Hand-over note: visit to the oceanographic institute

They want one unmanned, untethered deep-sea cruising vehicle, and we deliver it within the year. It surveys the sea bed and the water on long lines, out of the ship's reach.

**Work**
- Depth 3,500 m, in salt water; enclosures to IP68.
- 56 hours at 3 knots without surfacing.
- Electrical supply 120 V, 4 kW.
- About 100 kg of survey and navigation sensors: side-scan sonar on both sides, cameras and lamps looking ahead, water probe, sonars and inertial unit.
- It must turn its nose, and rise or sink, with no way on.
- It must stay level as its stores are used up.
- On some trials it trails a 1 mm optical fibre, which must keep clear of anything that turns.

**Safety**
- After a leak, a loss of power or a program fault at depth it must come up by itself. No single fault may keep it down.
- Nothing may fall from it on deck or under the crane.
- At the surface it must report by satellite and show its lifting points.

**Ship**
- Deck space 12 m long, 2.5 m wide and 3.2 m high, aerial included. A cradle is there.
- At most 12 t in air, ready to dive. Design the lift for twice the weight.
- Two release hooks, each gripping a round head 88 mm across above a 64 mm neck.
- The bow line may pull 12 kN from any side. A swimmer beside each hook may put 1.5 kN on a hand hold.
- The crew must reach the electronics and the energy store between cruises without cutting anything.

**Who builds it**
We are a small cutting, machining and welding yard, working to order. We can't get high-strength alloys in thick sections, and we neither cast nor laminate resin.

The designer's answer:

**What 3,500 m does to the layout**

The sea presses with 1,028 x 9.81 x 3,500 = 35.3 MPa. That decides more than the speed does.

High-strength titanium is closed to us, so I look at weldable grades. Aluminium 6061 drops to about 125 MPa beside a weld. At the same margin a 610 mm cylinder would need a 130 mm wall, which leaves a 350 mm bore. Titanium grade 2 keeps its 275 MPa through welding and doesn't corrode. With a wall of one twelfth of the diameter, the bore sees 1.732 x 35.3 / (1 - (5/6)²) = 200 MPa.

Such a pipe weighs 4.51 x 0.306 = 1.38 t for each cubic metre it displaces, so it sinks even when empty. One big pressure hull is therefore out. I choose a flooded frame under thin covers, with pressure vessels only where something can't stand the sea, oil-filled drives, and foam in the gaps. Foam of density 0.5 lifts about 530 kg a cubic metre.

Two vessels of 609.6 x 50.8 hold hydride and electronics; a near-sphere of 587 x 28.6 holds the buoyancy oil. One of 914.4 x 76.2 holds the fuel cells. Small vessels and oxygen cylinders stack in pairs, 710 between axes. With room for rails, rings and covers, that and the fuel cell vessel's 1,020 flange give a hull 1,300 wide and 1,500 high.

**56 hours of energy**

The main thruster draws 17 A, or 2.0 kW. Sensors, computers, lamps and plant add about 0.6 kW, and with losses I count 3 kW, or 168 kWh. The survey load may grow, so I size the store for the full 4 kW: 224 kWh.

Oil-filled batteries of 3.6 kWh and 75 kg would mean 63 packs, 4.7 t. The fuel cell plant with its vessels comes to about 4 t. The batteries also weigh some 0.6 t more in water, and the foam for that takes the vehicle to about 12 t, with no margin.

So two stacks of 60 V and 2 kW stand in series. Seven canisters hold 7 x 1.7 = 11.9 kg of hydrogen. At 0.71 V a cell, 56 % efficient, that gives 11.9 x 33.3 x 0.56, about 222 kWh. As gas at 14.7 MPa the same hydrogen fills about 1 m³, or about 5 m of cylinder where the hydride vessel takes 2 m. Even stacked in pairs, the extra 3 m would take the hull past 12 m.

The oxygen, about 95 kg, lies in two bought carbon-wrapped cylinders, fore and aft of the tank that takes the product water. That tank holds 115 litres against 107 kg of water. The contents' centre barely moves, and a run shifts the trim by under 5 kg m. A 30 Ah battery covers peaks.

**Closing the vessels**

The heads are hot spun, 28.6 and 44.5 thick. On a square shell end the small head would leave steps of (50.8 - 28.6) / 2 = 11 mm inside and outside, right at the weld. Each shell therefore falls 1 in 3 on both faces and ends in a short rim of the head's sphere, so the electron-beam butt joins equal walls. I estimate a peak of 225 MPa in the blend, still to be proved by a pressure test.

The flange faces close metal to metal on two O-rings of 6 mm cord in grooves 4.7 deep, a squeeze of 22 %. Each lid carries its whole rack. In the three vessels with a shell, the far end rides on three acetal shoes, set to the bore as measured and then pinned.

**Frame and lifting**

For one vehicle I want no dies or moulds for the frame: rings laser-cut from 19 mm plate, sawn box rails of 63.5 x 6.35, all TIG-welded under argon. The frame comes in three sections, joined by twelve M16 bolts and two dowels at each joint, and at the fore one also by an M10 screw into the hoop strap. With a bay's covers off and its lines uncoupled, the sections part and lay the lids bare.

The lift posts stand at 4,350 and 6,600 from the nose, and I estimate the centre of gravity at 4,790. The fore post carries (6,600 - 4,790) / 2,250 = 80 %. At twice 10.8 t that is 170 kN, or 53 MPa in its 64 mm neck. The uneven split costs a doubler on each face of the fore lift ring.

At the bow, 12 kN across the eye acts 105 mm from the stem's root: 1.26 kN m on a 50.8 bar, 98 MPa. Three stays carry it to the bulkhead. One may take 32 kN; it would buckle at about 37 with hinged ends, and both are welded. A swimmer's 1.5 kN upward puts about 70 N m into the middle of a hoop. Pulled sideways at one end, a leg's foot may take nearly all of it, 1.5 kN x 126 mm = 189 N m. A 15.9 mm bar would see 480 MPa there, so the hoops are bent from 22.2 mm bar: 176 MPa at the foot, and 65 in the middle.

**Drives that don't fight the sea**

In a dry housing, the sea would push on the 35 mm shaft seal with 962 mm² x 35.3 MPa = 34 kN, while a 6205 bearing stands about 8 kN at rest. I fill the drives with oil, held 0.05 MPa above the sea by compensators, and the push falls to about 50 N.

Drag at 3 knots, with a coefficient of 0.25 on 1.7 m², is about 520 N, or 0.8 kW. The propeller takes 57 N m at 300 rpm, 1.8 kW, so it needs 45 % efficiency. Driven directly, the 85 mm motor would need a stack over 540 long. An 80 stack gives 8.4 N m, and a 7:1 planetary set makes 59 before its losses. At 97 % that is just the 57 needed, on a guessed drag, so the motor needs a longer stack if the drag proves higher. The peak of 80 N m puts 44 MPa into the 21 mm left under the shaft's keyway.

One tunnel thruster across the bow and two upright ones, 0.6 kW each, do the work at rest.

Both planes share one stock and both rudders another. Stalled hard over at 3 knots, the planes see about 1.07 kN some 107 mm behind the stock, 115 N m. The servo's 1.4 N m x 160 x 0.7 gives 157, and its strain wave set is rated 137. A crank and link put the servo ahead of the stock, so that it lifts out alone. A plane that slaps the water at 2 m/s takes an estimated 4.5 kN. At 0.55 m from the bush, that is 170 MPa in the 57 x 9.5 tube.

**Floating, sinking and coming home**

The hull is stiffer than sea water, so I expect 55 to 95 kg less lift at the surface than at depth. Two steel weights hang in the belly, 81 and 104 kg in water. From neutral at depth, dropping both leaves at least 185 - 95 = 90 kg of lift, and the larger alone covers the estimated swing by only 9.

A pin that a motor must draw fails without power. Here a magnet holds the pin against a spring, so a dead wire releases it. A pressure piston locks the spring in less than 5 m of water. That alone would leave the actuators to the processor on deck, where a program fault could draw a pin over the crew's hands. So a pressure switch in each release cuts its actuator off there; the spring doesn't need it. To hang a weight, the crew plug a hand-held supply with its own control into the deck socket, in place of the shorting plug that switches the vehicle on. On the way up the program drops the second weight at 50 m, before the switches open. The emergency release has its own board, watchdog, penetrator and cable.

An oil bladder trims the weight by 30 kg each way. A 50 kg block on a self-locking screw moves 500 mm each way, 22 kg m in water. That is only about 1.4 degrees of pitch: enough to level the vehicle, not to dive it.

**Skin, fins and foam**

Without laminating, the covers are ASA sheet, 6 mm thick and 5 at the stern, bent hot over forms, or formed over plugs at nose and tail. They shrink up to 3.5 mm at each end, so wide-headed shoulder screws of 8 mm sit in 22 mm holes. Fins are hollow HDPE mouldings that flood. Propeller blades are investment cast and welded to their hub; the tunnel propellers are printed solid, so the pressure finds no hollow. The 76 foam blocks come cut from their maker, most of them threaded on rods.

Power cables run to port and signals to starboard. The order is: close and test the vessels and build the drives aside, weld and proof-load the frame, load each section, bolt up, fit tunnel thrusters, steering gear and lines, then the end foam, covers, fins and main thruster. The four stern panels go on last, bar the drop weights, and come off with the fins in place.

**Check against the brief**

The model doesn't yet have the heavier first weight called for below: it still has the 81 kg one, with its present foam and trim.

- Depth: to be tested. Shells and heads hold on paper, with first yield near 3,500 x 275 / 225, about 4,280 m. The margin is thin, and is the price of grade 2. At 73 % of its yield grade 2 also creeps in the cold. That, the flange joints and the bosses aren't worked out, and must be before the vessels are welded; then comes the pressure test, held for 56 hours. IP68 to be tested with it.
- 56 hours at 3 knots: met by calculation, 222 kWh against 168; drag and efficiency to be tested. A steady 4 kW from the stacks would empty the store half an hour early.
- Supply: 120 V met. A steady 4 kW on the bus is missed by the charge converter's loss, as the stacks make 2 x 2 = 4 kW ahead of it; the battery covers only peaks. Unless the institute says that 4 kW is a peak, the stacks and the store must grow.
- Sensors: met, 96 kg placed with the inertial unit.
- Size: met in length and width, 10.7 m of 12 and 2.24 m of 2.5. With aerial it is 2.73 m high of 3.2, so the cradle may hold the skid at most 0.47 m off the deck; I have to ask for its height.
- Mass: nominally 10 t; my piece-by-piece estimate is 10.8 t charged, against 12. Met on paper, to be weighed.
- Lift, bow line and hand holds: posts, stem and hoops met as worked above, the hoops with at most 176 MPa against 275. I estimate 180 MPa in the frame, for the proof load to confirm.
- Hooks: met, 88 head and 64 neck.
- Manoeuvring at rest: to be tested.
- Level trim: met, under 5 kg m against 22.
- Fibre: met with way on; it leaves through the skid, 670 below the propeller's ring. Going astern or sinking at rest, it may drift up toward the ring or the aft tunnel's mouth: to be tested, and the program must bar both moves with the fibre out until it is shown to stay clear.
- Self-rescue: met on paper for a loss of power, a program fault or a leak caught early, and to be tried in water. Missed for a vessel that floods right through: the fuel cells' would take in about 0.8 t, against 0.09 t of lift with both weights gone. Another 0.7 t of drop weight and the foam to carry it would add 0.81 + 0.66 = 1.47 t and take the vehicle to 10.8 + 1.47 = 12.3 t. That is over the limit by less than my estimate is sure of, so the mass must be confirmed first; if it holds, I ask the institute before release whether it accepts that risk of losing the vehicle. It is missed too with the power gone and the emergency release jammed: the other weight's 81 kg may fall 14 short of the swing. Before release it must be made as heavy as the emergency one, 104 kg in water; the foam to carry it and the floating trim have to be worked out anew. That leaves only 104 - 95 = 9 over a swing I have estimated, so the swing must be measured as the first dives go deeper.
- Nothing falling on deck: to be tested, for a loss of power and for a program fault. The lock holds the springs, and the pressure switches keep the processor from the actuators; both must be tried before any weight is hung.
- Surfacing: possible only with both weights gone, and not shown even then. Their 90 kg of lift holds just 0.09 m³ out of the water, so the waterline at the aft lift post must be worked out before release. On the first alone it floats nose high, with aerial and lift posts under water, so each recovery costs two weights. For shallower dives both weights are sawn shorter. The first hangs 3.69 m ahead of the centre of gravity and the emergency one 1.49 m behind it, so the emergency one loses 2.5 times as many kilograms; cutting the first alone would lift the nose by more than the trim block can level.
- Access: met ashore, by parting the sections. The longest rack measures 1.8 m with its lid, so drawing it clear takes at least 10.7 + 1.8 = 12.5 m, more than the 12 m deck space: it can't be done there.
- Delivery within the year: not shown; we need the makers' dates for heads, foam, cylinders and cells before we promise it.

design.py (build123d, millimetres) builds the pieces and their assembly, and ends with product, the parts list, where each made piece names the folder of its shop programs. Its other words: bodies: what moves as one, the first standing still; joins: how the copies of a body hold; joints: a tree, each at 0 in the pose drawn; stops: copies that meet at the end of a range; loops: pins that close a linkage; couples: gears, screws, belts and cables; cables: drawn only; order: each copy with the way it comes from, and how far; show: about six seconds of the product at work; yearly: how many are made in a year; spec: the ratings, loads, sizes and flows of such a product; drives: what moves each axis; tools: tool points with their payload; balances: it walks, flies, swims or balances. Part 1 of 6:

FILE: design.py
"""A deep-sea cruising vehicle: a flooded titanium frame with pressure vessels and foam under thin covers."""

import functools
import math
from collections import defaultdict, namedtuple
from contextlib import contextmanager

from build123d import *

# y runs aft from the nose and x to port. Heights are measured from the hull's axis.

# ---- hull lines and covers
AXIS = 1000  # the hull's axis above the skid of the lower fin
LENGTH, HALF_W, HALF_H, BILGE = 10700, 650, 750, 540  # the last is the corner radius of the parallel body
LEAN = 1.5  # the flanks lean in from the waist, as draft
SKIN, SEAM = 6, 4
STERN_SKIN, SPINE_W = 5, 146  # a strip of the stern's skin stays under each fin, and the four panels beside them lift off
SEAMS = (1250, 2350, 3600, 4700, 5800, 7150, 7750)  # rings that carry a cover seam
SHOULDER = 58  # the long seam beside the top covers, in degrees round the corner radius
NOSE_L, NOSE_PLAN, NOSE_SIDE = 880, 2.0, 2.25  # length of the nose's rounding; its fullness in plan and from the side
BROW_AT, BROW_W, BROW_R = (0, 620, 270), 560, 515  # the hump over the homing sonar: centre, half width, radius
CHIN_AT, CHIN_TILT, CHIN_BLEND = (0, 265, -490), 42, 60  # the flat before the forward altitude sonar, how far it looks down, and its rim
TAIL_START, TAIL_SEAM, TAIL_LAST, TAIL_END = 7790, 9050, 10030, 10395
TAIL_R, TAIL_PLAN, TAIL_SIDE = 98, 1.8, 2.05  # radius at the stern, and the fullness of the taper
VIDEO_PORT, STILL_PORT, LAMP_PORT = (-140, -180, 140), (125, -180, 115), (240, -60, 90)  # x, z, diameter; hole-saw sizes
PROBE_PORT, HAND_PORT = (1130, -190, 60), (8040, 50, 90)  # y, z, diameter; y, degrees round the corner, diameter
EYE_Z, EYE_Y, LIFTS, HOOPS, HOOP_SPAN = 350, 80, (4350, 6600), (3900, 6080), 320
LINE_SLOTS = ((3450, 50, 40, 120), (5350, 46, 24, 450))  # in the starboard shoulder: y, degrees round the corner, width, length
WEEPS, WEEP_TURN, NOSE_WEEP = (4400, 7050), 25, (-320, -290, 30)  # flood holes low on the flanks, and one beside the chin: x, z, diameter
SLOT_W, SLOT_PITCH, DRAIN_D = 24, 36, 40  # thruster and cooler grilles, and belly drains
# Cold and pressure shrink a cover by 0.5 %, 3.5 at each end and 6 at a belly's edge: it slides under wide heads on shouldered screws, in large holes.
FLOAT_HOLE, FLOAT_HEAD, FLOAT_NECK, FLOAT_GRIP, FLOAT_THREAD = 22, 34, 8, 6.5, 6
LUG_W, LUG_L, LUG_T, LUG_R = 100, 50, 10, BILGE - SKIN - 0.1  # behind the long seams

# ---- frame: pure titanium
PLATE, THIN, DECK_T, TIP_T = 19.05, 12.7, 6.35, 9.53
BAND_W, BAND_T, BAND_GAP, BAND_ROW = 88, 6.35, 0.4, 28
BAND_SCREW = 52  # degrees round the corner. With those on flanks and keel, five M8 hold a band: they yield at 60 kN, and flood water lifted at 2 g asks 35
RING_UNDER = SKIN + BAND_GAP + BAND_T + 0.1  # the rings' edge below the skin's outside
RAIL, RAIL_WALL, RAIL_X, RAIL_Z = 63.5, 6.35, 545, 380
BRACE, BRACE_WALL, BRACE_LEANS = 44.45, 6.35, {"Short brace": 20, "Brace": 30, "Long brace": 40}  # degrees from upright
PAD_BOLTS, DOUBLER_T = ((RAIL_X, RAIL_Z - 58), (RAIL_X - 58, RAIL_Z), (RAIL_X, RAIL_Z + 58)), 6.35
LANE_X, LANE_D, LANES, WAIST_X, KEEL_WAY, TAIL_WAY_Z = 595, 40, (-150, -50, 50, 150), 230, (100, -685), 300  # cable ways
FOAM_RODS, TAIL_ROD, CUSP_RODS, STALK_WAY = ((465, 270), (380, 560)), (410, 150), ((140, 0), (286, 0)), (350, 495)
GIRDER_X, GIRDER_H, BOX = 340, 660, 260  # tail girders, and the square box that carries the stocks
TAIL_DECK_Z = -38  # its underside. It joins the girders into an H, which sways under 1 mm for each kN on the fins
TAB, TAB_T, TAB_L, TAB_GAPS, TAB_ANGLES = 25.4, 9.525, 80, {TAIL_SEAM: BAND_GAP, TAIL_LAST: 0.8}, {TAIL_SEAM: (8, 70), TAIL_LAST: (12, 62)}
STERN_D, STERN_WALL = 146.05, 3.4
EDGE_BREAK = 0.5  # on the rims of guard ring, keel chute and plane stock, which hands meet
FACE_Y, STRUT_D, STRUTS = 450, 38.1, ((250, 90), (250, 430))  # the instrument plate in the nose, on four struts
# The bow eye stands on three stays, whose lines meet in its middle: 12 kN from any side puts 32 kN in a stay at most, and 100 MPa in the stem.
STEM_D, STAY_D, STAY_LEAN, EYE_REACH, NODE_Y, NODE_W, NODE_H, NODE_Z = 50.8, 31.75, 22, 45, 140, 170, 120, EYE_Z - 25
POST_D, POST_FOOT, STRAP_W, STRAP_Z, JOINT_DOWEL = 88, 645, 76, 710, (483, 446)

# ---- pressure vessels for 3500 m. The shop has no titanium alloy, so the walls are thick enough for grade 2 (275 MPa)
SEA_BAR = 353
Vessel = namedtuple("Vessel", "d wall head flange_d bolt_r bolt grooves lip_d taper butt")  # a shell's taper starts so far before its head's centre, and their butt lies so far past it
SMALL = Vessel(609.6, 50.8, 28.575, 704, 331, 12, (268, 288), 450, 20, 35)  # hydride, electronics, buoyancy oil
LARGE = Vessel(914.4, 76.2, 44.45, 1020, 484, 16, (408, 430), 700, 30, 45)  # fuel cell
SHELL_L = {"Small shell": 1360, "Main shell": 900, "Large shell": 1250}  # what each adds to its vessel's length
TAPER, TAPER_BLEND = 3, 70  # a shell's wall falls 1 in 3, inside and outside, and blends into its head's with this radius
FLANGE_PLATE, FLANGE_T, LEAD_IN, GUIDE_D, GUIDE_OUT = 38.1, 35.5, 2, 12, 15
GRIND = 0.3  # stock on a flange's butt, and on its sealing face until it is welded
SKIRT, STACKED, LINER, CORD, GROOVE_W, GROOVE_H = 12, 355, 10, 6, 8, 4.7  # STACKED: the small vessels above and below the axis
BOSS_D, BOSS_L, BOSS_PROUD, PORT_R = 190, 100, 25, 70
CAN_D, CAN_L, CAN_R, NECK = 163, 1340, 166, 45
RACK_L, CELL_DECK, MAIN_DECK, RIB_H, TANK_D, TANK_Y = {"Cell": 1200, "Main": 880}, -2, -90, 50.8, 355.6, -194
TANK_BOSS_D, TANK_BOSS_L, TANK_BOSS_PROUD = 32, 22, 16
# The shells' pipe is ordered to its bore, within 1.6, and each rack shoe is set to the bore as measured, 4 either way
SHOE_W, SHOE_H, SHOE_T, SHOE_PLAY, SHOE_ANGLES, SHOE_SCREWS, SHOE_SET = 100, 50, 19, 0.5, (90, 230, 310), ((-32, 30), (-32, -30)), 4
SHOE_PIN = 16  # it carries the rack, since a screw's grip on acetal creeps away
FAN_Y, FAN_W, FAN_BORE = -162, 120, 114  # under the main rack's deck
STACK_W, STACK_L, TIE, STACK_X, STACK_Z, GAS_X = 220, 440, 78, 196, 700, 215
EXPANSION_X, EXPANSION_Z = 315, 130  # a vessel for each closed water loop, on its pump's suction side
# The oxygen lies fore and aft of the water that it turns into, so that a whole run shifts the trim by under 5 kg m
OXYGEN_WALL, OXYGEN_NECK_D, OXYGEN_NECK_L, OXYGEN_BOLT_R, FORE_NECK_Y, NECK_BAR_T = 40, 130, 70, 45, 3262, 25.4
OXYGEN_L = {"Fore oxygen cylinder": 1230, "Aft oxygen cylinder": 1460}
BATTERY_Y, SPOOL_AT, TRAY_EAR, TRAY_SCREWS = 8352, (-222, -400), 75, (-315, -292, -269)
BOARD_L, BOARD_W, BOARD_T, BOARD_INSET, STANDOFF = 110, 80, 1.6, 5, 10
TERMINALS = [(x, y) for y in (-32, 32) for x in (-33, -11, 11, 33)]  # supply, bus, stop, leak; four switched outputs

# ---- fins. A section is (distance from the axis, leading edge, chord, thickness)
FIN_ROOT, FIN_TIP, SKEG_TIP = (200, 9400, 820, 80), (1300, 9585, 525, 80), (AXIS - TIP_T, 9520, 650, 80)
CAP_FOOT, CAP_TOP = (FIN_TIP[0] + TIP_T, 9585, 525, 92), (1480, 9605, 495, 92)
PLANE_ROOT, PLANE_TIP = (150, 9470, 700, 75), (1120, 9570, 480, 75)
TIP_BREAK = 0.3  # the chamfer round both faces of skid and fin tip plate is cut but not drawn
FIN_WALL, FIN_EDGE, RUDDER_R = 5, 18, 30
SPAR_Y, SPAR_D, RUDDER_Y, PLANE_Y, STOCK_D, STOCK_HOLE = 9770, 44.45, 9950, 9650, 38.1, 42
PLANE_STOCK_D, PLANE_STOCK_WALL = 57.15, 9.525  # a plane that meets the water at 2 m/s puts 170 MPa in this tube
STOCK_PLAY, PLANE_STOCK_PLAY = 0.4, 0.6  # in the acetal bushes, which cold and pressure shrink onto the stocks
FIN_PINS, PLANE_PINS, FEED_Y, TIP_PIN_Y, FLOOD_AT = (560, 880), (480, 720, 960), 9700, 9640, 70
HELM, LEVER, LEVER_T, LEVER_OFF, LINK_T, RUDDER_SERVO_Y, PLANE_SERVO_Y = 25, 85, 38.1, 40, 9.53, 9220, 9420
LEVER_END_R, HARD_OVER, HELM_STOP_L, HELM_STOP_H, HELM_STOP_R = 16, 28, 140, 60, 6  # the servos have no brake: pushed hard over, a tiller's end meets its stop

# ---- drives: one motor frame in three lengths
MOTOR_D, MOTOR_BORE, ROTOR_D, ROTOR_BORE, STATOR_AT = 85, 63, 61.8, 51, 26
SERVO_STACK, POD_STACK, MAIN_STACK, SERVO_RATIO, MAIN_RATIO = 13, 46, 80, 160, 7
POD_D, CAP_BOLT_R, CAP_T, CAP_BACK, SPIGOT, LEAD_R = 106, 47.75, 8, 21, 12, 31
SEAL_LEAD, SEAL_ANGLE = 2.5, 20  # the lead-in of a bore that an O-ring enters; its mouth is 0.8 wider than the ring
WELL_IN, WELL_OUT, WELL_FLOOR, STATOR_TAG = 43, 77, -2, (36.5, 6, -8.5)  # a ring-shaped well in the cap takes the slack of the motor's lead
GEAR_D, GEAR_BORE, GEAR_BOLT_R, SPLINE_R, OUTPUT_R = 136, 112, 62, 50, 20
GEAR_HUB, GEAR_RING, GEAR_SEAT, CUP_END, CUP_T = 14.8, 21, 35, 58.8, 6.8  # along a gear housing from its motor end
INNER_BEARING, OUTER_BEARING, GEAR_L = 72, 92, 116
MOUNT_D, MOUNT_R, MOUNT_Z, MOUNT_T = 176, 78, 80, 12
OUTPUT_Z = MOUNT_Z + LEVER_OFF
TUNNEL_D, TUNNEL_WALL, NEAR, FAR, BOW_TUNNEL_Z = 228.6, 3.4, 150, 440, -540
HUB_D, HUB_L, HUB_BORE_L, POD_HUB_L = 120, 110, 60, 36
BLADE_AT, BLADE_PEG, GUARD_R, GUARD_T, GUARD_Y, GUARD_L = 60, 18, 330, 6.35, 10425, 150
MAIN_PITCH, POD_PITCH = 480, 190
MAIN_BLADE = ((45, 68, 34), (110, 122, 17), (160, 152, 12), (210, 162, 9), (260, 138, 7), (295, 84, 5), (308, 36, 4))  # radius, chord, thickness
POD_BLADE = ((16, 34, 10), (45, 50, 7), (75, 62, 5), (98, 54, 4), (105, 36, 3.5))
TRIM_Z, TRIM_W, TRIM_H, TRIM_L, TRIM_RAIL_X, TRIM_RAIL_D, TRIM_TRAVEL, TRIM_LEAD = -595, 254, 76.2, 380, 85, 31.75, 1000, 4
# The hull is stiffer than the sea: it has about 75 kg (55 to 95) more lift at 3500 m than at the surface, and cruises there with both weights on
BALLAST_X, BALLAST_Y, BALLAST_Z, BALLAST_D, BALLAST_H = 130, 1100, -712, 165.1, 555  # the normal weight, 81 kg in water
KEEL_Y, KEEL_Z, KEEL_D, KEEL_H = 6280, -745, 254, 300  # the emergency weight, 104 kg in water; it hangs aft, so that the vehicle floats within a few degrees of level without the two
CHUTE_OVER, CHUTE_WALL, CHUTE_L, KEEL_CHUTE_L, KEEL_BRACKETS = 12.7, 3.4, 500, 278, (-715, -530)
HOLE_OVER, NOSE_SAW, LATCH_TRAVEL = 31.75, 140, 45  # the skin's holes clear the weights by 13 to 19 all round; the cover's float and the chute's play take 10
LATCH_Z = SEAMS[0] - PLATE / 2 - BALLAST_Y  # from a release's foot to its weight's axis
CATCH_D, CATCH_NECK, CATCH_H, LATCH_D, LATCH_OFF, LATCH_UP = 44, 20, 62, 12, 16.5, 31  # the stem on a weight; the pin passes beside its neck

TI, STAINLESS, ACETAL = "titanium grade 2", "stainless steel 316", "acetal (POM)"
GREY, WHITE, BLACK = "#7d7f82", "#f1f1ee", "#1c1c1e"
FOAM_DENSITY = 0.0005  # grams a mm3 of syntactic foam
UP = (Align.CENTER, Align.CENTER, Align.MIN)
DOWN = (Align.CENTER, Align.CENTER, Align.MAX)
X, Y, Z = Vector(1, 0, 0), Vector(0, 1, 0), Vector(0, 0, 1)
COARSE = {3: 0.5, 4: 0.7, 5: 0.8, 6: 1, 8: 1.25, 10: 1.5, 12: 1.75, 16: 2, 20: 2.5, 24: 3}
CLEAR = {3: 3.2, 5: 5.5, 6: 6.6, 8: 9, 10: 11, 12: 13.5, 16: 17.5}
CORE = {3: 2.5, 4: 3.3, 5: 4.2, 6: 5, 8: 6.8, 10: 8.5, 12: 10.2, 16: 14, 20: 17.5}


def sin(a):
    return math.sin(math.radians(a))


def cos(a):
    return math.cos(math.radians(a))


def tan(a):
    return math.tan(math.radians(a))


def around(r, count, first=0):
    return [(r * cos(first + k * 360 / count), r * sin(first + k * 360 / count)) for k in range(count)]


def quartered(*spots):
    return [(sx * x, sz * z) for x, z in spots for sx in (1, -1) for sz in (1, -1)]


# ================================================================ the parts list
PIECES, MAKERS = {}, {}
BORES = defaultdict(list)  # each piece's drilled holes, in its own coordinates; the assembly below sets them out
SOCKETS = {}  # where cables and hoses plug into a piece
Bore = namedtuple("Bore", "at along d depth tap pitch sink ream")


def listed(name, entry):
    def enter(function):
        PIECES[name], MAKERS[name] = entry, functools.cache(function)
        return MAKERS[name]
    return enter


def made(name, material=TI, finish="titanium", **more):
    return listed(name, {"folder": name.lower().replace(" ", "_"), "material": material, "finish": finish, **more})


def bought(name, sold_as, grams=None, material="titanium", finish="titanium", sockets=(), **more):
    SOCKETS[name] = sockets
    return listed(name, {"bought": sold_as, "material": material, "finish": finish, **({"grams": grams} if grams else {}), **more})


def core(hole):
    return hole.d if not hole.tap else CORE[hole.d] if hole.pitch == COARSE[hole.d] else hole.d - hole.pitch


def drill(name):
    """Cuts the piece's drilled, tapped and countersunk holes."""
    cutters = []
    for hole in BORES[name]:
        r = core(hole) / 2
        side = [(hole.d / 2, hole.tap), (r, hole.tap)] if hole.tap else []
        mouth = [(hole.sink / 2, -1), (hole.sink / 2, 0), (hole.d / 2, (hole.sink - hole.d) / 2)] if hole.sink else [(hole.d / 2, -1)]
        outline = [(0, -1), *mouth, *side, (r, hole.depth), (0, hole.depth + r / tan(59))]
        face = Face(Wire.make_polygon([(a, 0, b) for a, b in outline]))
        cutters.append(Plane(hole.at, z_dir=hole.along) * Solid.revolve(face, 360, Axis.Z).rotate(Axis.Z, 25))
    if cutters:
        add(cutters, mode=Mode.SUBTRACT)


def fit_out(name):
    """A bought unit's sockets, each with the coupling nut of its keyed plug, and its fixing holes."""
    for at, way in SOCKETS[name]:
        barrel(18, Vector(at) - Vector(way) * 24, Vector(at) - Vector(way) * 8)
        barrel(15, Vector(at) - Vector(way) * 8, at)
    drill(name)


# A turned piece is two lists of (diameter, z), outside and inside, with z rising; a third number is the radius of an arc to that point.
Turned = namedtuple("Turned", "outside inside grooves")
TURNED = {}


def turned(name, outside, inside=(), grooves=(), edge=0.5):
    """Notes the profile, with a lead-in chamfer on each square outer corner. grooves: (root diameter, from z, to z)."""
    inside = list(inside) or [(0, outside[0][1]), (0, outside[-1][1])]
    loop, sides, narrowest = [*outside, *inside[::-1]], ([], []), min((d for d, _ in inside if d), default=0)
    for k, point in enumerate(loop):
        before, here, after = (Vector(p[0] / 2, p[1]) for p in (loop[k - 1], point, loop[(k + 1) % len(loop)]))
        a, b = here - before, after - here
        throat = k >= len(outside) and point[0] == narrowest and inside[0][1] < point[1] < inside[-1][1]
        square = point[0] > 0 and not throat and min(a.length, b.length) > 2.5 * edge and a.normalized().cross(b.normalized()).Z > 0.999
        cut = [(round(2 * p.X, 3), round(p.Y, 3)) for p in (here - a.normalized() * edge, here + b.normalized() * edge)] if square else [point]
        sides[k >= len(outside)].extend(cut)
    TURNED[name] = Turned(sides[0], sides[1][::-1], grooves)


def lathe(name):
    """Revolves the noted profile about z."""
    outside, inside, grooves = TURNED[name]
    loop = [p for k, p in enumerate([*outside, *inside[::-1]]) if k != len(outside) or p[:2] != outside[-1][:2]]
    with BuildSketch(Plane.XZ, mode=Mode.PRIVATE) as section:
        with BuildLine():
            for a, b in zip(loop, loop[1:] + loop[:1]):
                ends = (a[0] / 2, a[1]), (b[0] / 2, b[1])
                RadiusArc(*ends, -b[2]) if len(b) > 2 else Line(*ends)
        make_face()
        for d, low, high in grooves:
            with Locations((d / 2, low)):
                Rectangle(20, high - low, align=Align.MIN, mode=Mode.SUBTRACT)
    revolve(section.sketch, axis=Axis.Z)


def sleeve(outer, inner, low, high, mode=Mode.ADD):
    """A plain ring about z, between two heights."""
    ring = Solid.make_cylinder(outer / 2, high - low, Plane((0, 0, low)))
    add(ring - Solid.make_cylinder(inner / 2, high - low, Plane((0, 0, low))) if inner else ring, mode=mode)


def block(x0, x1, y0, y1, z0, z1, radius=0, mode=Mode.ADD):
    """A block between these faces, with round edges along z."""
    box = Solid.make_box(x1 - x0, y1 - y0, z1 - z0, Plane((x0, y0, z0)))
    add(box.fillet(radius, box.edges().filter_by(Axis.Z)) if radius else box, mode=mode)


def hexagon(flats, low, high):
    with BuildSketch(Plane.XY.offset(low), mode=Mode.PRIVATE) as sketch:
        RegularPolygon(flats / 2, 6, major_radius=False)
    extrude(sketch.sketch, high - low)


def barrel(d, start, end, mode=Mode.ADD):
    """A cylinder between two points."""
    way = Vector(end) - Vector(start)
    add(Solid.make_cylinder(d / 2, way.length, Plane(start, z_dir=way)), mode=mode)


# ================================================================ standard parts
CAP_HEAD = {3: (5.5, 2.5), 5: (8.5, 4), 6: (10, 5), 8: (13, 6), 10: (16, 8), 12: (18, 10), 16: (24, 14)}  # head and key
SUNK_HEAD = {6: (13.44, 4), 8: (17.92, 5), 12: (26.88, 8)}
NUT = {10: (16, 8.4, 11.4), 12: (18, 10.8, 14.4)}  # flats, and heights without and with the insert


def screw(kind, d, length):
    """ISO 4762 cap screw, ISO 10642 countersunk screw or ISO 4026 set screw. All screws are set in thread-locking compound."""
    with BuildPart() as part:
        Cylinder(d / 2, length, align=DOWN)
        top, key = 0, d / 2
        if kind == "Cap":
            top, key = d, CAP_HEAD[d][1]
            Cylinder(CAP_HEAD[d][0] / 2, d, align=UP)
        elif kind == "Sunk":
            head, key = SUNK_HEAD[d]
            Cone(d / 2, head / 2, (head - d) / 2, align=DOWN)
        with BuildSketch(Plane.XY.offset(top)):
            RegularPolygon(key / 2, 6, major_radius=False)
        extrude(amount=-0.5 * d, mode=Mode.SUBTRACT)
    return part.part


def bolt(d, length):
    """ISO 4017 hexagon bolt."""
    with BuildPart() as part:
        Cylinder(d / 2, length, align=DOWN)
        hexagon(1.5 * d, 0, 0.625 * d)
    return part.part


def nut(d):
    """ISO 7040 lock nut."""
    flats, metal, height = NUT[d]
    with BuildPart() as part:
        hexagon(flats, 0, metal)
        Cylinder(flats / 2 - 0.55, height, align=UP)
        Cylinder(d / 2, height, align=UP, mode=Mode.SUBTRACT)
    return part.part


def ring(outer, inner, length, low=0):
    with BuildPart() as part:
        sleeve(outer, inner, low, low + length)
    return part.part


def dowel(d, length):
    with BuildPart() as part:
        Cylinder(d / 2, length, align=UP)
        chamfer(part.edges().filter_by(GeomType.CIRCLE), d / 10)
    return part.part


def spring_pin(d, length, wall=1, slot=0.6):
    """ISO 8752, as it sits in its hole; the slot faces -y."""
    with BuildPart() as part:
        Cylinder(d / 2, length, align=UP)
        chamfer(part.edges().filter_by(GeomType.CIRCLE), wall / 2)
        Cylinder(d / 2 - wall, length, align=UP, mode=Mode.SUBTRACT)
        block(-slot / 2, slot / 2, -d, 0, 0, length, mode=Mode.SUBTRACT)
    return part.part


def o_ring(bore, cord):
    with BuildPart() as part:
        Torus((bore + cord) / 2, cord / 2)
    return part.part


def key(width, height, length):
    """DIN 6885 A, along z, its back on x = 0."""
    with BuildPart() as part:
        with BuildSketch(Plane.YZ):
            SlotOverall(length, width, rotation=90)
        extrude(amount=height)
    return part.part


def standard(name, size, maker, *sizes, material=STAINLESS, finish="stainless steel"):
    if name not in PIECES:
        listed(name, {"bought": size, "material": material, "finish": finish})(lambda: maker(*sizes))
    return name


def screws(kind, d, length):
    if kind == "Strong":  # class 12.9; it stands in oil
        return standard(f"Cap screw M{d}x{length}", f"ISO4762 M{d}x{length}", screw, "Cap", d, length, material="alloy steel, class 12.9", finish="blackened steel")
    if kind == "Hex":
        return standard(f"Hex bolt M{d}x{length}", f"ISO4017 M{d}x{length}", bolt, d, length)
    code = {"Cap": "ISO4762", "Sunk": "ISO10642", "Set": "ISO4026"}[kind]
    return standard(f"{kind} screw M{d}x{length}", f"{code} M{d}x{length}", screw, kind, d, length)


def dowels(d, length):
    return standard(f"Dowel {d}x{length}", f"ISO2338 {d}x{length}", dowel, d, length)


def spring_pins(d, length):
    return standard(f"Spring pin {d}x{length}", f"slotted spring pin ISO 8752 {d} x {length}, heavy duty", spring_pin, d, length, material="spring steel", finish="oiled spring steel")


def nuts(d):
    return standard(f"Lock nut M{d}", f"ISO7040 M{d}", nut, d)


def rods(d, length):
    return standard(f"Rod M{d}x{length}", f"ROD M{d}x{length}", ring, d, 0, length, -length)


def pins(d, length):
    """Their three rolled grooves are not drawn"""
    return standard(f"Grooved pin {d}x{length}", f"full-length grooved pin ISO8740 {d} x {length}, A4", dowel, d, length)


def washers(bore, outside, thick):
    return standard(f"Washer {bore}x{outside}", f"wide washer {bore} x {outside} x {thick}, A4", ring, outside, bore, thick)


def o_rings(bore, cord):
    return standard(f"O ring {bore}x{cord}", f"ORING {bore}x{cord}", o_ring, bore, cord, material="rubber NBR", finish="black rubber")


def keys(width, height, length):
    return standard(f"Key {width}x{height}x{length}", f"parallel key DIN6885 A {width} x {height} x {length}", key, width, height, length)


def bearings(code, bore, outside, width, inner_d, outer_d):
    return (standard(f"Bearing {code} inner", f"BEARING {code}", ring, inner_d, bore, width, material="bearing steel 100Cr6", finish="steel"),
            standard(f"Bearing {code} outer", f"BEARING {code}", ring, outside, outer_d, width, material="bearing steel 100Cr6", finish="steel"))


def lip_seal(d, outside):
    """DIN 3760 type A, 7 wide, its oil side toward +z."""
    r, o = d / 2, outside / 2
    with BuildPart() as part:
        with BuildSketch(Plane.XZ):
            Polygon((r + 1.5, 0), (o - 0.5, 0), (o, 0.7), (o, 6.3), (o - 0.5, 7), (o - 1.7, 7), (o - 1.7, 2), (r + 2.5, 2), (r + 2.5, 6.6), (r + 1.6, 6.6), (r, 5), (r + 1.4, 2), align=None)
        revolve(axis=Axis.Z)
    return part.part


def lip_seals(d, outside):
    return standard(f"Shaft seal {d}x{outside}", f"rotary shaft seal {d} x {outside} x 7, type A, nbr", lip_seal, d, outside, material="rubber NBR", finish="black rubber")


# ================================================================ hull lines
def corner(a, b, r):
    """Centre of the corner radius in a section of half width a and half height b."""
    return a - (b - r) * tan(LEAN) - r / cos(LEAN), b - r


CORNER_X, CORNER_Z = corner(HALF_W, HALF_H, BILGE)
FLANK = (CORNER_Z + BILGE * sin(LEAN)) / cos(LEAN)  # the flat from the waist to the corner radius


def girth(turn, run=0, under=0):
    """x and z on the parallel body: so many degrees round the corner, on along the tangent by run, below the skin by under."""
    return CORNER_X + (BILGE - under) * cos(turn) - run * sin(turn), CORNER_Z + (BILGE - under) * sin(turn) + run * cos(turn)


def arch(y, a, b, r, drop=0, rake=0):
    """Upper half of a hull section at station y; the flanks run on by drop below the waist, and it leans aft by rake."""
    cx, cz = corner(a, b, r)
    spots = (a + drop * tan(LEAN), -drop), (cx + r * cos(LEAN), cz + r * sin(LEAN)), (cx + r * cos(45), cz + r * sin(45)), (cx, b)
    p = [Vector(x, y + z * tan(rake), z) for x, z in spots]
    q = [Vector(-v.X, v.Y, v.Z) for v in p]
    return Wire([Edge.make_line(p[0], p[1]), Edge.make_three_point_arc(*p[1:]), Edge.make_line(p[3], q[3]),
                 Edge.make_three_point_arc(*q[:0:-1]), Edge.make_line(q[1], q[0]), Edge.make_line(q[0], p[0])])


def nose_row(turn, under=0):
    """Station, half width, half height and corner radius; turn is 0 at the tip and 90 where the rounding ends."""
    wide, high = ((1 - cos(turn) ** full) ** (1 / full) for full in (NOSE_PLAN, NOSE_SIDE))
    return NOSE_L - (NOSE_L - under) * cos(turn), (HALF_W - under) * wide, (HALF_H - under) * high, (BILGE - under) * wide


def tail_row(y, under=0):
    run = TAIL_END - TAIL_START
    s = max(y - TAIL_START, 0) / run
    a, b = (full - (full - TAIL_R) * s**k - under * math.hypot(1, (full - TAIL_R) * k * s ** (k - 1) / run) for full, k in ((HALF_W, TAIL_PLAN), (HALF_H, TAIL_SIDE)))
    return y, a, b, a - (HALF_W - BILGE) * (1 - 0.9 * s * s)


def tail_spot(y, turn):
    """A point of the tail's skin on the upper port corner, and the skin's normal there."""
    def point(y):
        _, a, b, r = tail_row(y)
        cx, cz = corner(a, b, r)
        return Vector(cx + r * cos(turn), y, cz + r * sin(turn))
    out = Vector(cos(turn), 0, sin(turn))
    return point(y), (out - Y * (point(y + 0.5) - point(y - 0.5)).dot(out)).normalized()


def tab_spots(y):
    """Each cover tab of a tail ring: its side (0 on the crown), 1 above or -1 below, its point of the skin, the normal there, and the way out in the ring's plane."""
    for turn, sides in (*((turn, (1, -1)) for turn in TAB_ANGLES[y]), (90, (0,))):
        for sx in sides:
            for sz in (1, -1):
                yield sx, sz, *(Vector(sx * v.X, v.Y, sz * v.Z) for v in (*tail_spot(y, turn), Vector(cos(turn), 0, sin(turn))))


def nose_body(under, upper, drop=0, end=SEAMS[0]):
    """Half of the nose, lying on its waist."""
    with BuildPart() as nose:
        add(Solid.make_loft([arch(*nose_row(turn, under), drop, 2 * LEAN * cos(turn) ** 2) for turn in (1.5, *range(6, 91, 6))]))
        extrude(Face(arch(*nose_row(90, under), drop)), end - NOSE_L, dir=Y)
        if upper:
            with BuildSketch(Plane(BROW_AT)):
                Ellipse(BROW_W - under, BROW_R - under)
                split(bisect_by=Plane.XZ)
            revolve(axis=Axis(BROW_AT, -X), revolution_arc=180)
        else:
            chin = Plane((0, CHIN_AT[1], -CHIN_AT[2]), z_dir=(0, cos(CHIN_TILT), -sin(CHIN_TILT))).offset(under)
            split(bisect_by=chin)
            fillet(nose.faces().filter_by(chin).edges(), CHIN_BLEND - under)
    return nose.part


def tail_body(under, start, end, origin, drop=0):
    """Half of the tail between two stations, lying on its waist, with y counted from the station origin."""
    rows = [tail_row(start + (end - start) * k / 12, under) for k in range(13)]
    return Solid.make_loft([arch(y - origin, a, b, r, drop) for y, a, b, r in rows])


def section(a, b, r):
    """A whole hull section as a sketch: x across, y up."""
    cx, cz = corner(a, b, r)
    with BuildSketch(mode=Mode.PRIVATE) as sketch:
        with BuildLine():
            Line((a, 0), (cx + r * cos(LEAN), cz + r * sin(LEAN)))
            CenterArc((cx, cz), r, LEAN, 90 - LEAN)
            Line((cx, b), (0, b))
            mirror(about=Plane.YZ)
            mirror(about=Plane.XZ)
        make_face()
    return sketch.sketch


def parallel(under):
    return section(HALF_W - under, HALF_H - under, BILGE - under)


# ================================================================ covers
def nose_cover(name, upper):
    with BuildPart() as cover:
        add(nose_body(0, upper, 0, SEAMS[0] - SEAM / 2))
        add(nose_body(SKIN, upper, 2, SEAMS[0] + 10), mode=Mode.SUBTRACT)
        split(bisect_by=Plane.XY.offset(SEAM / 2))
        drill(name)
    return cover.part


def tail_cover(name, start, end, thick=SKIN, edges=()):
    """edges: (x, the side of it that is kept)."""
    with BuildPart() as cover:
        add(tail_body(SKIN - thick, start + SEAM / 2, end - SEAM / 2, start))
        add(tail_body(SKIN, start, end, start, 2), mode=Mode.SUBTRACT)
        split(bisect_by=Plane.XY.offset(SEAM / 2))
        for x, side in edges:
            split(bisect_by=Plane((x, 0, 0), z_dir=X * side))
        drill(name)
    return cover.part


@made("Upper nose cover", "ASA", f"{GREY} paint")
def make_upper_nose_cover():
    return nose_cover("Upper nose cover", True)


@made("Lower nose cover", "ASA", f"{WHITE} paint")
def make_lower_nose_cover():
    return nose_cover("Lower nose cover", False)


@made("Upper tail cover", "ASA", f"{WHITE} paint")
def make_upper_tail_cover():
    return tail_cover("Upper tail cover", SEAMS[-1], TAIL_SEAM)


@made("Lower tail cover", "ASA", f"{WHITE} paint")
def make_lower_tail_cover():
    return tail_cover("Lower tail cover", SEAMS[-1], TAIL_SEAM)


@made("Stern cover", "ASA", f"{WHITE} paint")
def make_stern_cover():
    return tail_cover("Stern cover", TAIL_SEAM, TAIL_END, STERN_SKIN, [(SPINE_W / 2, -1), (-SPINE_W / 2, 1)])


HANDS = {1: "Port", -1: "Starboard"}
for side, hand in HANDS.items():  # named as they lie above the waist; turned over, each serves the other side below it
    made(f"{hand} stern panel", "ASA", f"{WHITE} paint")(functools.partial(tail_cover, f"{hand} stern panel", TAIL_SEAM, TAIL_END, STERN_SKIN, [(side * (SPINE_W / 2 + SEAM), side)]))


# A rolled strip follows the section: a "side" from the waist to the shoulder, a "top" from shoulder to shoulder, a "half" from waist to waist.
Strip = namedtuple("Strip", "span length under thick cuts")
STRIPS = {}
SEAM_TURN = math.degrees(SEAM / 2 / BILGE)


def grille(middle, y, half_width):
    """Slots over a tunnel's mouth: (girth from the crown, y, width, length)."""
    count = int(2 * half_width / SLOT_PITCH)
    offsets = [(k - (count - 1) / 2) * SLOT_PITCH for k in range(count)]
    return [(middle + u, y, SLOT_W, round((TUNNEL_D - 10) * math.sqrt(1 - (u / half_width) ** 2))) for u in offsets]


def on_strip(u, y):
    """A point of the skin so far round from the crown, and the normal there."""
    side, turn = math.copysign(1, u), 90 - math.degrees(max(abs(u) - CORNER_X, 0) / (BILGE - SKIN / 2))
    x, z = girth(turn, max(CORNER_X - abs(u), 0))
    return Vector(side * x, y, z), Vector(side * cos(turn), 0, sin(turn))


def from_crown(turn):
    return CORNER_X + math.radians(90 - turn) * (BILGE - SKIN / 2)


def rolled(name):
    """The strip lies over the hull's axis, its middle at y = 0."""
    span, length, under, thick, cuts = STRIPS[name]
    low = SHOULDER + SEAM_TURN if span == "top" else LEAN
    high = SHOULDER - SEAM_TURN if span == "side" else 90
    foot, crown = (0 if span == "top" else SEAM / 2 - FLANK), (0 if span == "side" else CORNER_X)
    with BuildPart() as strip:
        with BuildSketch(Plane.XZ):
            with BuildLine():
                for depth in (under, under + thick):
                    CenterArc((CORNER_X, CORNER_Z), BILGE - depth, low, high - low)
                    for turn, run in ((low, foot), (high, crown)):
                        if run:
                            Line(girth(turn, 0, depth), girth(turn, run, depth))
                for turn, run in ((low, foot), (high, crown)):
                    Line(girth(turn, run, under), girth(turn, run, under + thick))
            make_face()
            if crown:
                mirror(about=Plane.YZ)
        extrude(amount=length / 2, both=True)
        for u, y, width, long in cuts:
            point, normal = on_strip(u, y)
            with BuildSketch(Plane(point, x_dir=Y, z_dir=normal)):
                SlotOverall(long, width) if long > width else Circle(width / 2)
            extrude(amount=20, both=True, mode=Mode.SUBTRACT)
        drill(name)
    return strip.part


def strip(name, span, length, colour, cuts=()):
    """Cut flat, and bent hot over a form."""
    STRIPS[name] = Strip(span, length - SEAM, 0, SKIN, list(cuts))
    made(name, "ASA", f"{colour} paint")(lambda: rolled(name))


BAYS = list(zip(SEAMS, SEAMS[1:]))
BOW_TUNNEL_Y, FORE_TUNNEL_Y, AFT_TUNNEL_Y = SEAMS[0] + PLATE / 2 + NEAR, SEAMS[0] + PLATE / 2 + FAR, TAIL_SEAM - PLATE / 2 - NEAR
PINGER_Y, ALTIMETER_X, ALTIMETER_Y, LOG_X, LOG_Y, COOLER_AT = LIFTS[0] - 80, -250, LIFTS[0] - 70, -255, LIFTS[0] + 120, (275, -560)
STERN_PINGER_X, SIDE_COVERS = -150, {}
HOOP_D, HOOP_H, HOOP_R = 22.225, 126, 70  # pulled sideways at one end, a leg takes nearly all of a swimmer's 1.5 kN
for number, (front, back) in enumerate(BAYS, 1):
    middle = (front + back) / 2
    within = lambda *holes: [(0, y - middle, d, d) for y, d in holes if front < y < back]
    top_cuts = within(*((y, POST_D + 12) for y in LIFTS), (back - 150, 20))  # lift posts, air vent
    top_cuts += [(0, y - middle, HOOP_D + 10, HOOP_SPAN + 40) for y in HOOPS if front < y < back]  # the cooler's warm water leaves here too
    keel_cuts = within((PINGER_Y, 92), (KEEL_Y, KEEL_D + HOLE_OVER)) + [(u, y - middle, DRAIN_D, DRAIN_D) for u in (-75, 75) for y in (front + 150, back - 150)]
    keel_cuts += [(side * from_crown(WEEP_TURN), y - middle, DRAIN_D, DRAIN_D) for y in WEEPS for side in (1, -1) if front < y < back]
    if number == 1:
        mouth = grille(0, FORE_TUNNEL_Y - middle, 112)
        top_cuts += mouth
        keel_cuts += mouth + [cut for side in (1, -1) for cut in grille(side * 575, BOW_TUNNEL_Y - middle, 150)]
    if front < LOG_Y < back:
        keel_cuts += [(-LOG_X + 10 + u, LOG_Y - middle + y, 76, 76) for u, y in quartered((44, 44))]  # a window for each beam
        keel_cuts += grille(-COOLER_AT[0] - 50, LOG_Y + 25 - middle, 112) + [(-ALTIMETER_X + 2, ALTIMETER_Y - middle, 96, 96)]
    strip(f"Top cover {number}", "top", back - front, GREY if front < LIFTS[0] else WHITE, top_cuts)
    strip(f"Belly cover {number}", "half", back - front, WHITE, keel_cuts)
    slots = [(from_crown(turn), middle - y, width, long) for y, turn, width, long in LINE_SLOTS if front < y < back]
    for side, cuts in ((1, []), (-1, slots)):
        SIDE_COVERS[number, side] = f"{'Slotted' if cuts else 'Side'} cover {back - front}"
        strip(SIDE_COVERS[number, side], "side", back - front, GREY, cuts)

STRIPS["Band"] = Strip("half", BAND_W, SKIN + BAND_GAP, BAND_T, [])


@made("Band")
def make_band():
    return rolled("Band")


def lug(name):
    """Bonded behind one cover, it takes a screw of the next. The middle of its outer face lies at the origin."""
    half = math.degrees(LUG_W / 2 / LUG_R)
    with BuildPart() as part:
        with BuildSketch(Plane.XZ):
            with BuildLine():
                outer, inner = (CenterArc((0, -LUG_R), r, 90 - half, 2 * half) for r in (LUG_R, LUG_R - LUG_T))
                for end in (0, 1):
                    Line(outer @ end, inner @ end)
            make_face()
        extrude(amount=LUG_L / 2, both=True)
        drill(name)
    return part.part


for name in ("Waist lug", "Shoulder lug"):
    made(name, "ASA", f"{WHITE} plastic")(functools.partial(lug, name))


@made("Hoop")
def make_hoop():
    """A hand hold for the swimmers who hook the vehicle on."""
    with BuildPart() as hoop:
        with BuildLine(Plane.YZ) as path:
            FilletPolyline((-HOOP_SPAN / 2, 0), (-HOOP_SPAN / 2, HOOP_H), (HOOP_SPAN / 2, HOOP_H), (HOOP_SPAN / 2, 0), radius=HOOP_R)
        with BuildSketch(Plane((0, -HOOP_SPAN / 2, 0))):
            Circle(HOOP_D / 2)
        sweep(path=path.line)
    return hoop.part


# ================================================================ fins, rudders and planes: the span runs along z, y is counted from the spar or stock
def foil(row, origin, under=0, cut=None):
    """A section with a round nose and a blunt tail, ended at the station cut if one is given."""
    z, lead, chord, thick = row
    curve = lambda s: Vector(thick * 5 * (0.2969 * s**0.5 - 0.126 * s - 0.3516 * s**2 + 0.2843 * s**3 - 0.1036 * s**4) + FIN_EDGE / 2 * s**2, lead - origin + chord * s, z)
    last = ((cut or lead + chord) - under - lead) / chord
    side = []
    for s in (last * (k / 14) ** 2 for k in range(1, 15)):
        side.append(curve(s) - (curve(s * 1.001) - curve(s)).normalized().cross(Z) * under)
    side[-1] = Vector(side[-1].X, curve(last).Y, z)
    points = [Vector(-p.X, p.Y, z) for p in side[::-1]] + [Vector(0, lead - origin + under, z)] + side
    return Wire([Edge.make_spline(points, parameters=list(range(len(points)))), Edge.make_line(points[-1], points[0])])


def flap(row, origin, under=0, cut=None):
    """A rudder's section: a round nose about the stock, and straight cheeks."""
    z, lead, chord, _ = row
    r, tail = RUDDER_R - under, lead + chord - origin - under
    half = FIN_EDGE / 2 - under * 0.9
    return Wire([Edge.make_three_point_arc((-r, 0, z), (0, -r, z), (r, 0, z)), *Wire.make_polygon([(r, 0, z), (half, tail, z), (-half, tail, z), (-r, 0, z)], close=False).edges()])


def root_plane(y, origin, gap, across):
    """Tangent to the tail at station y, and clear of it by gap; across: on the flank, not the crown."""
    size = lambda y: tail_row(y)[1 if across else 2]
    return Plane((0, y - origin, size(y)), z_dir=(0, size(y - 0.5) - size(y + 0.5), 1)).offset(gap)


RUDDER_CUT = RUDDER_Y - RUDDER_R - 5
Blade = namedtuple("Blade", "shape root tip origin cut seat short")
BLADES = {
    "Upper fin": Blade(foil, FIN_ROOT, FIN_TIP, SPAR_Y, RUDDER_CUT, root_plane(9690, SPAR_Y, 1.5, False), 0),
    "Lower fin": Blade(foil, FIN_ROOT, SKEG_TIP, SPAR_Y, RUDDER_CUT, root_plane(9690, SPAR_Y, 1.5, False), 0),
    "Upper rudder": Blade(flap, FIN_ROOT, FIN_TIP, RUDDER_Y, None, root_plane(10060, RUDDER_Y, 10, False), 5),
    "Lower rudder": Blade(flap, FIN_ROOT, SKEG_TIP, RUDDER_Y, None, root_plane(10060, RUDDER_Y, 10, False), 5),
    "Fin cap": Blade(foil, CAP_FOOT, CAP_TOP, SPAR_Y, None, Plane.XY.offset(CAP_FOOT[0]), 0),
    "Plane": Blade(foil, PLANE_ROOT, PLANE_TIP, PLANE_Y, None, root_plane(9820, PLANE_Y, 14, True), 0),
}


def blade_body(name, under=0):
    shape, root, tip, origin, cut, seat, short = BLADES[name]
    with BuildPart() as body:
        add(Solid.make_loft([shape(root, origin, under, cut), shape(tip, origin, under, cut)], ruled=True))
        if under or seat.origin.Z != root[0]:
            split(bisect_by=seat.offset(under))
        if under + short:
            split(bisect_by=Plane.XY.offset(tip[0] - under - short), keep=Keep.BOTTOM)
    return body.part


def blade(name):
    with BuildPart() as shell:
        add(blade_body(name))
        add(blade_body(name, FIN_WALL), mode=Mode.SUBTRACT)
        drill(name)
    return shell.part


for name, colour in (("Upper fin", GREY), ("Upper rudder", GREY), ("Fin cap", BLACK), ("Lower fin", WHITE), ("Lower rudder", WHITE), ("Plane", WHITE)):
    made(name, "HDPE", f"{colour} plastic")(functools.partial(blade, name))


def tip_plate(name, row):
    with BuildPart() as plate:
        extrude(Face(foil((0, *row[1:]), SPAR_Y)), TIP_T, dir=Z)
        drill(name)
    return plate.part


@made("Fin tip plate")
def make_fin_tip_plate():
    return tip_plate("Fin tip plate", FIN_TIP)


@made("Skid")
def make_skid():
    return tip_plate("Skid", SKEG_TIP)


# ================================================================ sawn lengths, along z from 0
Length = namedtuple("Length", "section length start end")
LENGTHS = {}


def sawn(name, edge):
    """start and end are mitres: each moves its cut along z by tan(mitre) x x. edge: the chamfer on a tube's rims."""
    shape, length, start, end = LENGTHS[name]
    over = 300 if start or end else 0
    with BuildPart() as bar:
        with BuildSketch(Plane.XY.offset(-over)):
            if shape["type"] == "rect":
                Rectangle(shape["w"], shape["h"])
            elif shape["type"] == "box":
                RectangleRounded(shape["w"], shape["h"], shape["r"])
                Rectangle(shape["w"] - 2 * shape["wall"], shape["h"] - 2 * shape["wall"], mode=Mode.SUBTRACT)
            else:
                Circle(shape["d"] / 2)
                if "wall" in shape:
                    Circle(shape["d"] / 2 - shape["wall"], mode=Mode.SUBTRACT)
        extrude(amount=length + 2 * over, dir=Z)
        if over:
            split(bisect_by=Plane((0, 0, 0), z_dir=(-sin(start), 0, cos(start))))
            split(bisect_by=Plane((0, 0, length), z_dir=(sin(end), 0, -cos(end))))
        if edge:
            chamfer(bar.edges().filter_by(GeomType.CIRCLE), edge)
        drill(name)
    return bar.part


def cut_to(name, length, start=0, end=0, material=TI, finish="titanium", edge=0, **shape):
    LENGTHS[name] = Length(shape, length, start, end)
    made(name, material, finish)(lambda: sawn(name, edge))


FORE_JOINT, AFT_JOINT = SEAMS[2] + PLATE / 2, SEAMS[5] - PLATE / 2  # the three sections of the frame are bolted together here
BRACE_RISE = 2 * RAIL_Z - RAIL
RAIL_BOX = dict(type="box", w=RAIL, h=RAIL, wall=RAIL_WALL, r=RAIL_WALL)
cut_to("Fore rail", FORE_JOINT - SEAMS[0] + PLATE / 2, **RAIL_BOX)
cut_to("Middle rail", AFT_JOINT - FORE_JOINT - 2, **RAIL_BOX)
cut_to("Aft rail", SEAMS[6] + PLATE / 2 - AFT_JOINT, **RAIL_BOX)
for name, lean in BRACE_LEANS.items():
    cut_to(name, BRACE_RISE / cos(lean), lean, lean, type="box", w=BRACE, h=BRACE, wall=BRACE_WALL, r=BRACE_WALL)
cut_to("Cover tab", TAB_L, type="rect", w=TAB, h=TAB_T)
cut_to("Neck bar", 2 * RAIL_X - RAIL - 0.1, type="rect", w=114.3, h=NECK_BAR_T)
cut_to("Nose strut", SEAMS[0] - PLATE / 2 - FACE_Y - THIN, type="round", d=STRUT_D)
cut_to("Eye stem", NODE_Y - EYE_Y, type="round", d=STEM_D)
cut_to("Eye stay", (SEAMS[0] - PLATE / 2 - NODE_Y - PLATE) / cos(STAY_LEAN), STAY_LEAN, STAY_LEAN, type="round", d=STAY_D)
cut_to("Stern tube", TAIL_END - PLATE - TAIL_LAST - PLATE / 2, type="tube", d=STERN_D, wall=STERN_WALL)
cut_to("Fin spar", SKEG_TIP[0] + CAP_TOP[0] - FIN_WALL, type="round", d=SPAR_D)
cut_to("Rudder stock", AXIS - 1 + CAP_FOOT[0] + 10, type="round", d=STOCK_D)
cut_to("Plane stock", 2 * PLANE_TIP[0], edge=EDGE_BREAK, type="tube", d=PLANE_STOCK_D, wall=PLANE_STOCK_WALL)
TUNNEL_PIPE = dict(type="tube", d=TUNNEL_D, wall=TUNNEL_WALL)
cut_to("Bow tunnel", 964, 40, -40, **TUNNEL_PIPE)
cut_to("Fore tunnel", 1470, **TUNNEL_PIPE)
cut_to("Aft tunnel", 1240, 11, -11, **TUNNEL_PIPE)
cut_to("Guard strut", GUARD_R - GUARD_T - MOUNT_D / 2, type="rect", w=38.1, h=6.35, finish=f"{WHITE} paint")
cut_to("Water tank", RACK_L["Cell"], type="tube", d=TANK_D, wall=3)
for kind, length in RACK_L.items():
    cut_to(f"{kind} deck rib", length, type="rect", w=DECK_T, h=RIB_H)
cut_to("Ballast chute", CHUTE_L, type="tube", d=BALLAST_D + CHUTE_OVER, wall=CHUTE_WALL)
cut_to("Keel chute", KEEL_CHUTE_L, edge=EDGE_BREAK, type="tube", d=KEEL_D + CHUTE_OVER, wall=CHUTE_WALL)
cut_to("Release seat", KEEL_Z + KEEL_H + LATCH_UP + 50 - KEEL_BRACKETS[1] - THIN / 2, type="rect", w=139.7, h=PLATE)
TRIM_FORE, TRIM_AFT = LIFTS[0] - PLATE / 2, SEAMS[4] - PLATE / 2
BUFFER_L = (TRIM_AFT - TRIM_FORE - TRIM_L - TRIM_TRAVEL) / 2
cut_to("Trim rail", TRIM_AFT - TRIM_FORE, type="round", d=TRIM_RAIL_D, material=STAINLESS, finish="stainless steel")
cut_to("Trim buffer", BUFFER_L, type="tube", d=50, wall=9.2, material="rubber EPDM", finish="black rubber")

cut_to("Drop weight", BALLAST_H, type="round", d=BALLAST_D, material="mild steel S235", finish=f"{WHITE} paint")
cut_to("Keel weight", KEEL_H, type="round", d=KEEL_D, material="mild steel S235", finish=f"{WHITE} paint")
cut_to("Trim weight", TRIM_L, type="rect", w=TRIM_W, h=TRIM_H, material=STAINLESS, finish="stainless steel")

# ================================================================ buoyancy foam: profiles that lie between the rings, threaded on rods
FOAM_UNDER, FOAM_X, FOAM_WAIST, FOAM_CROWN, POST_ROOM, KEEL_ROOM = 14, RAIL_X - RAIL / 2 - 2, 30, 25, 48, 145
LUG_FLAT, FLANK_UNDER, FLANK_SEAT, NOSE_GAP = 8.5, 19, 42, 26
FOAM_L = {}
Via = namedtuple("Via", "x z")  # the middle of an arc between its two neighbours


def curve(centre, r, start, end):
    first, middle, last = ((centre[0] + r * cos(turn), centre[1] + r * sin(turn)) for turn in (start, (start + end) / 2, end))
    return [first, Via(*middle), last]


def mirrored(half):
    return [Via(p[0], -p[1]) if isinstance(p, Via) else (p[0], -p[1]) for p in half[::-1]]


def turn_at(x, r):
    """Degrees round a circle to where it is x from its centre."""
    return math.degrees(math.acos(min(max(x / r, 0), 1)))


def foam_back(foot, inner):
    """From the foot up past the rail and under the cover, with a flat under the shoulder lugs, as far inboard as x = inner."""
    r, above, centre = BILGE - FOAM_UNDER, RAIL_Z + RAIL / 2 + 3, (CORNER_X, CORNER_Z)
    arcs = [*curve(centre, r, 90 - turn_at(above - CORNER_Z, r), SHOULDER - LUG_FLAT), *curve(centre, r, SHOULDER + LUG_FLAT, turn_at(inner - CORNER_X, r))]
    return [(FOAM_X, foot), (FOAM_X, above), *arcs, *[(inner, CORNER_Z + r)] * (inner < CORNER_X)]


def foam_bilge(inner):
    """Along the belly from x = inner out to the rails' inner face."""
    r = BILGE - FOAM_UNDER
    return mirrored(curve((CORNER_X, CORNER_Z), r, turn_at(FOAM_X - CORNER_X, r), turn_at(inner - CORNER_X, r)))


def foam_hollow(centre_z, r, inner, foot):
    """Round a vessel from x = inner, and down to the foot."""
    return [*curve((0, centre_z), r, turn_at(inner, r), 90 - turn_at(foot - centre_z, r)), *[(r, foot)] * (foot < centre_z)]


def foam_flank(row, inner, limit=HALF_H):
    """A tapering hull's section from the waist up, to x = inner or to the limit's height."""
    _, a, b, r = row
    cx, cz = corner(a, b, r)
    half = [(a, 0), *curve((cx, cz), r, LEAN, min(turn_at(inner - cx, r), 90 - turn_at(limit - cz, r)))]
    return half + [(inner, half[-1][1])] * (half[-1][0] > inner + 1)


def foam_corner(row, inner, foot):
    """What lies outboard of x = inner and above the foot in a section of the hull."""
    _, a, b, r = row
    cx, cz = corner(a, b, r)
    return [*curve((cx, cz), r, 90 - turn_at(foot - cz, r), turn_at(inner - cx, r)), (inner, foot)]


def foam_face(outline):
    points, edges = [Vector(*p) for p in outline], []
    for k, point in enumerate(points):
        if isinstance(outline[k], Via):
            edges.append(Edge.make_three_point_arc(*points[k - 1 : k + 2]))
        elif not isinstance(outline[k - 1], Via) and (point - points[k - 1]).length > 0.01:
            edges.append(Edge.make_line(points[k - 1], point))
    return Face(Wire(edges))


def foam_shape(profile, length, braces=(), far=None, hollow=None):
    """braces: the place and lean of each groove for one; far: the other end's profile, if it tapers; hollow: the radius and the two ends of the axis of a vessel's room."""
    with BuildPart() as part:
        if far:
            add(Solid.make_loft([profile.outer_wire(), Pos(0, 0, length) * far.outer_wire()], ruled=True))
        else:
            extrude(profile, length, dir=Z)
        for along, lean in braces:
            with BuildSketch(Plane.YZ.offset(RAIL_X + BRACE / 2)):
                with Locations((0, along)):
                    Rectangle(HALF_H + RAIL_Z, BRACE + 3, rotation=lean)
            extrude(amount=-RAIL, mode=Mode.SUBTRACT)
        if hollow:
            r, start, end = hollow
            with BuildSketch(Plane.XZ.offset(-start.Y)):
                with Locations((0, (start.Z + end.Z) / 2)):
                    SlotCenterToCenter((end - start).length, 2 * r, rotation=90)
                split(bisect_by=Plane.YZ, keep=Keep.BOTTOM)
            revolve(axis=Axis(start, Z), mode=Mode.SUBTRACT)
    return part.part


def foam_block(name, shape):
    with BuildPart() as part:
        add(shape)
        drill(name)
    return part.part


def foam(name, outline, length, braces=(), far=None, hollow=None):
    """The shop casts no resin: syntactic foam comes from its maker, cut to shape and sealed."""
    shape, FOAM_L[name] = foam_shape(foam_face(outline), length, braces, far and foam_face(far), hollow), length
    bought(name, "syntactic foam block, density 0.5, rated to 3500 m", round(shape.volume * FOAM_DENSITY), "glass spheres in epoxy", "#e0c873 plastic")(functools.partial(foam_block, name, shape))


def handed_foam(name, sz, fore, aft, length, r, height, dome):
    """A block for each side, round a vessel's aft head: its radius, the height of its axis, and how far its centre lies behind the block's front."""
    for sx, side in HANDS.items():
        ends = [Vector(0, height, length - along if sx == sz else along) for along in (dome - 100 - length, dome)]
        near, far = (aft, fore) if sx == sz else (fore, aft)
        foam(f"{side} {name}", near, length, far=far if far != near else None, hollow=(r, *ends))


def round_vessel(centre_z, r, inner, foot=FOAM_WAIST):
    """foot: half the gap at the waist, which is left where cables turn in."""
    return foam_back(foot, inner) + foam_hollow(centre_z, r, inner, foot)


def flank_foam(name, length, braces, lanes, low=None):
    """Between the rails, over the braces; the cables lie in its grooves. braces: (distance from its middle, lean)."""
    r, top, inner = BILGE - FLANK_UNDER, RAIL_Z - RAIL / 2 - 3, RAIL_X - RAIL / 2
    skin = lambda z: (HALF_W - FLANK_UNDER - abs(z) * tan(LEAN), z)
    arc = curve((CORNER_X, CORNER_Z), r, LEAN, 90 - turn_at(top - CORNER_Z, r))
    outline = [(inner, low), skin(low)] if low else [(inner, -top), *mirrored(arc)]
    for z, half, x in sorted([(0, 16, RAIL_X + BRACE / 2 + FLANK_SEAT), *((z, 11, LANE_X - 11) for z in lanes)]):
        outline += [skin(z - half), (x, z - half), (x, z + half), skin(z + half)]
    foam(name, [*outline, *arc, (inner, top)], length, [(length / 2 + along, lean) for along, lean in braces])
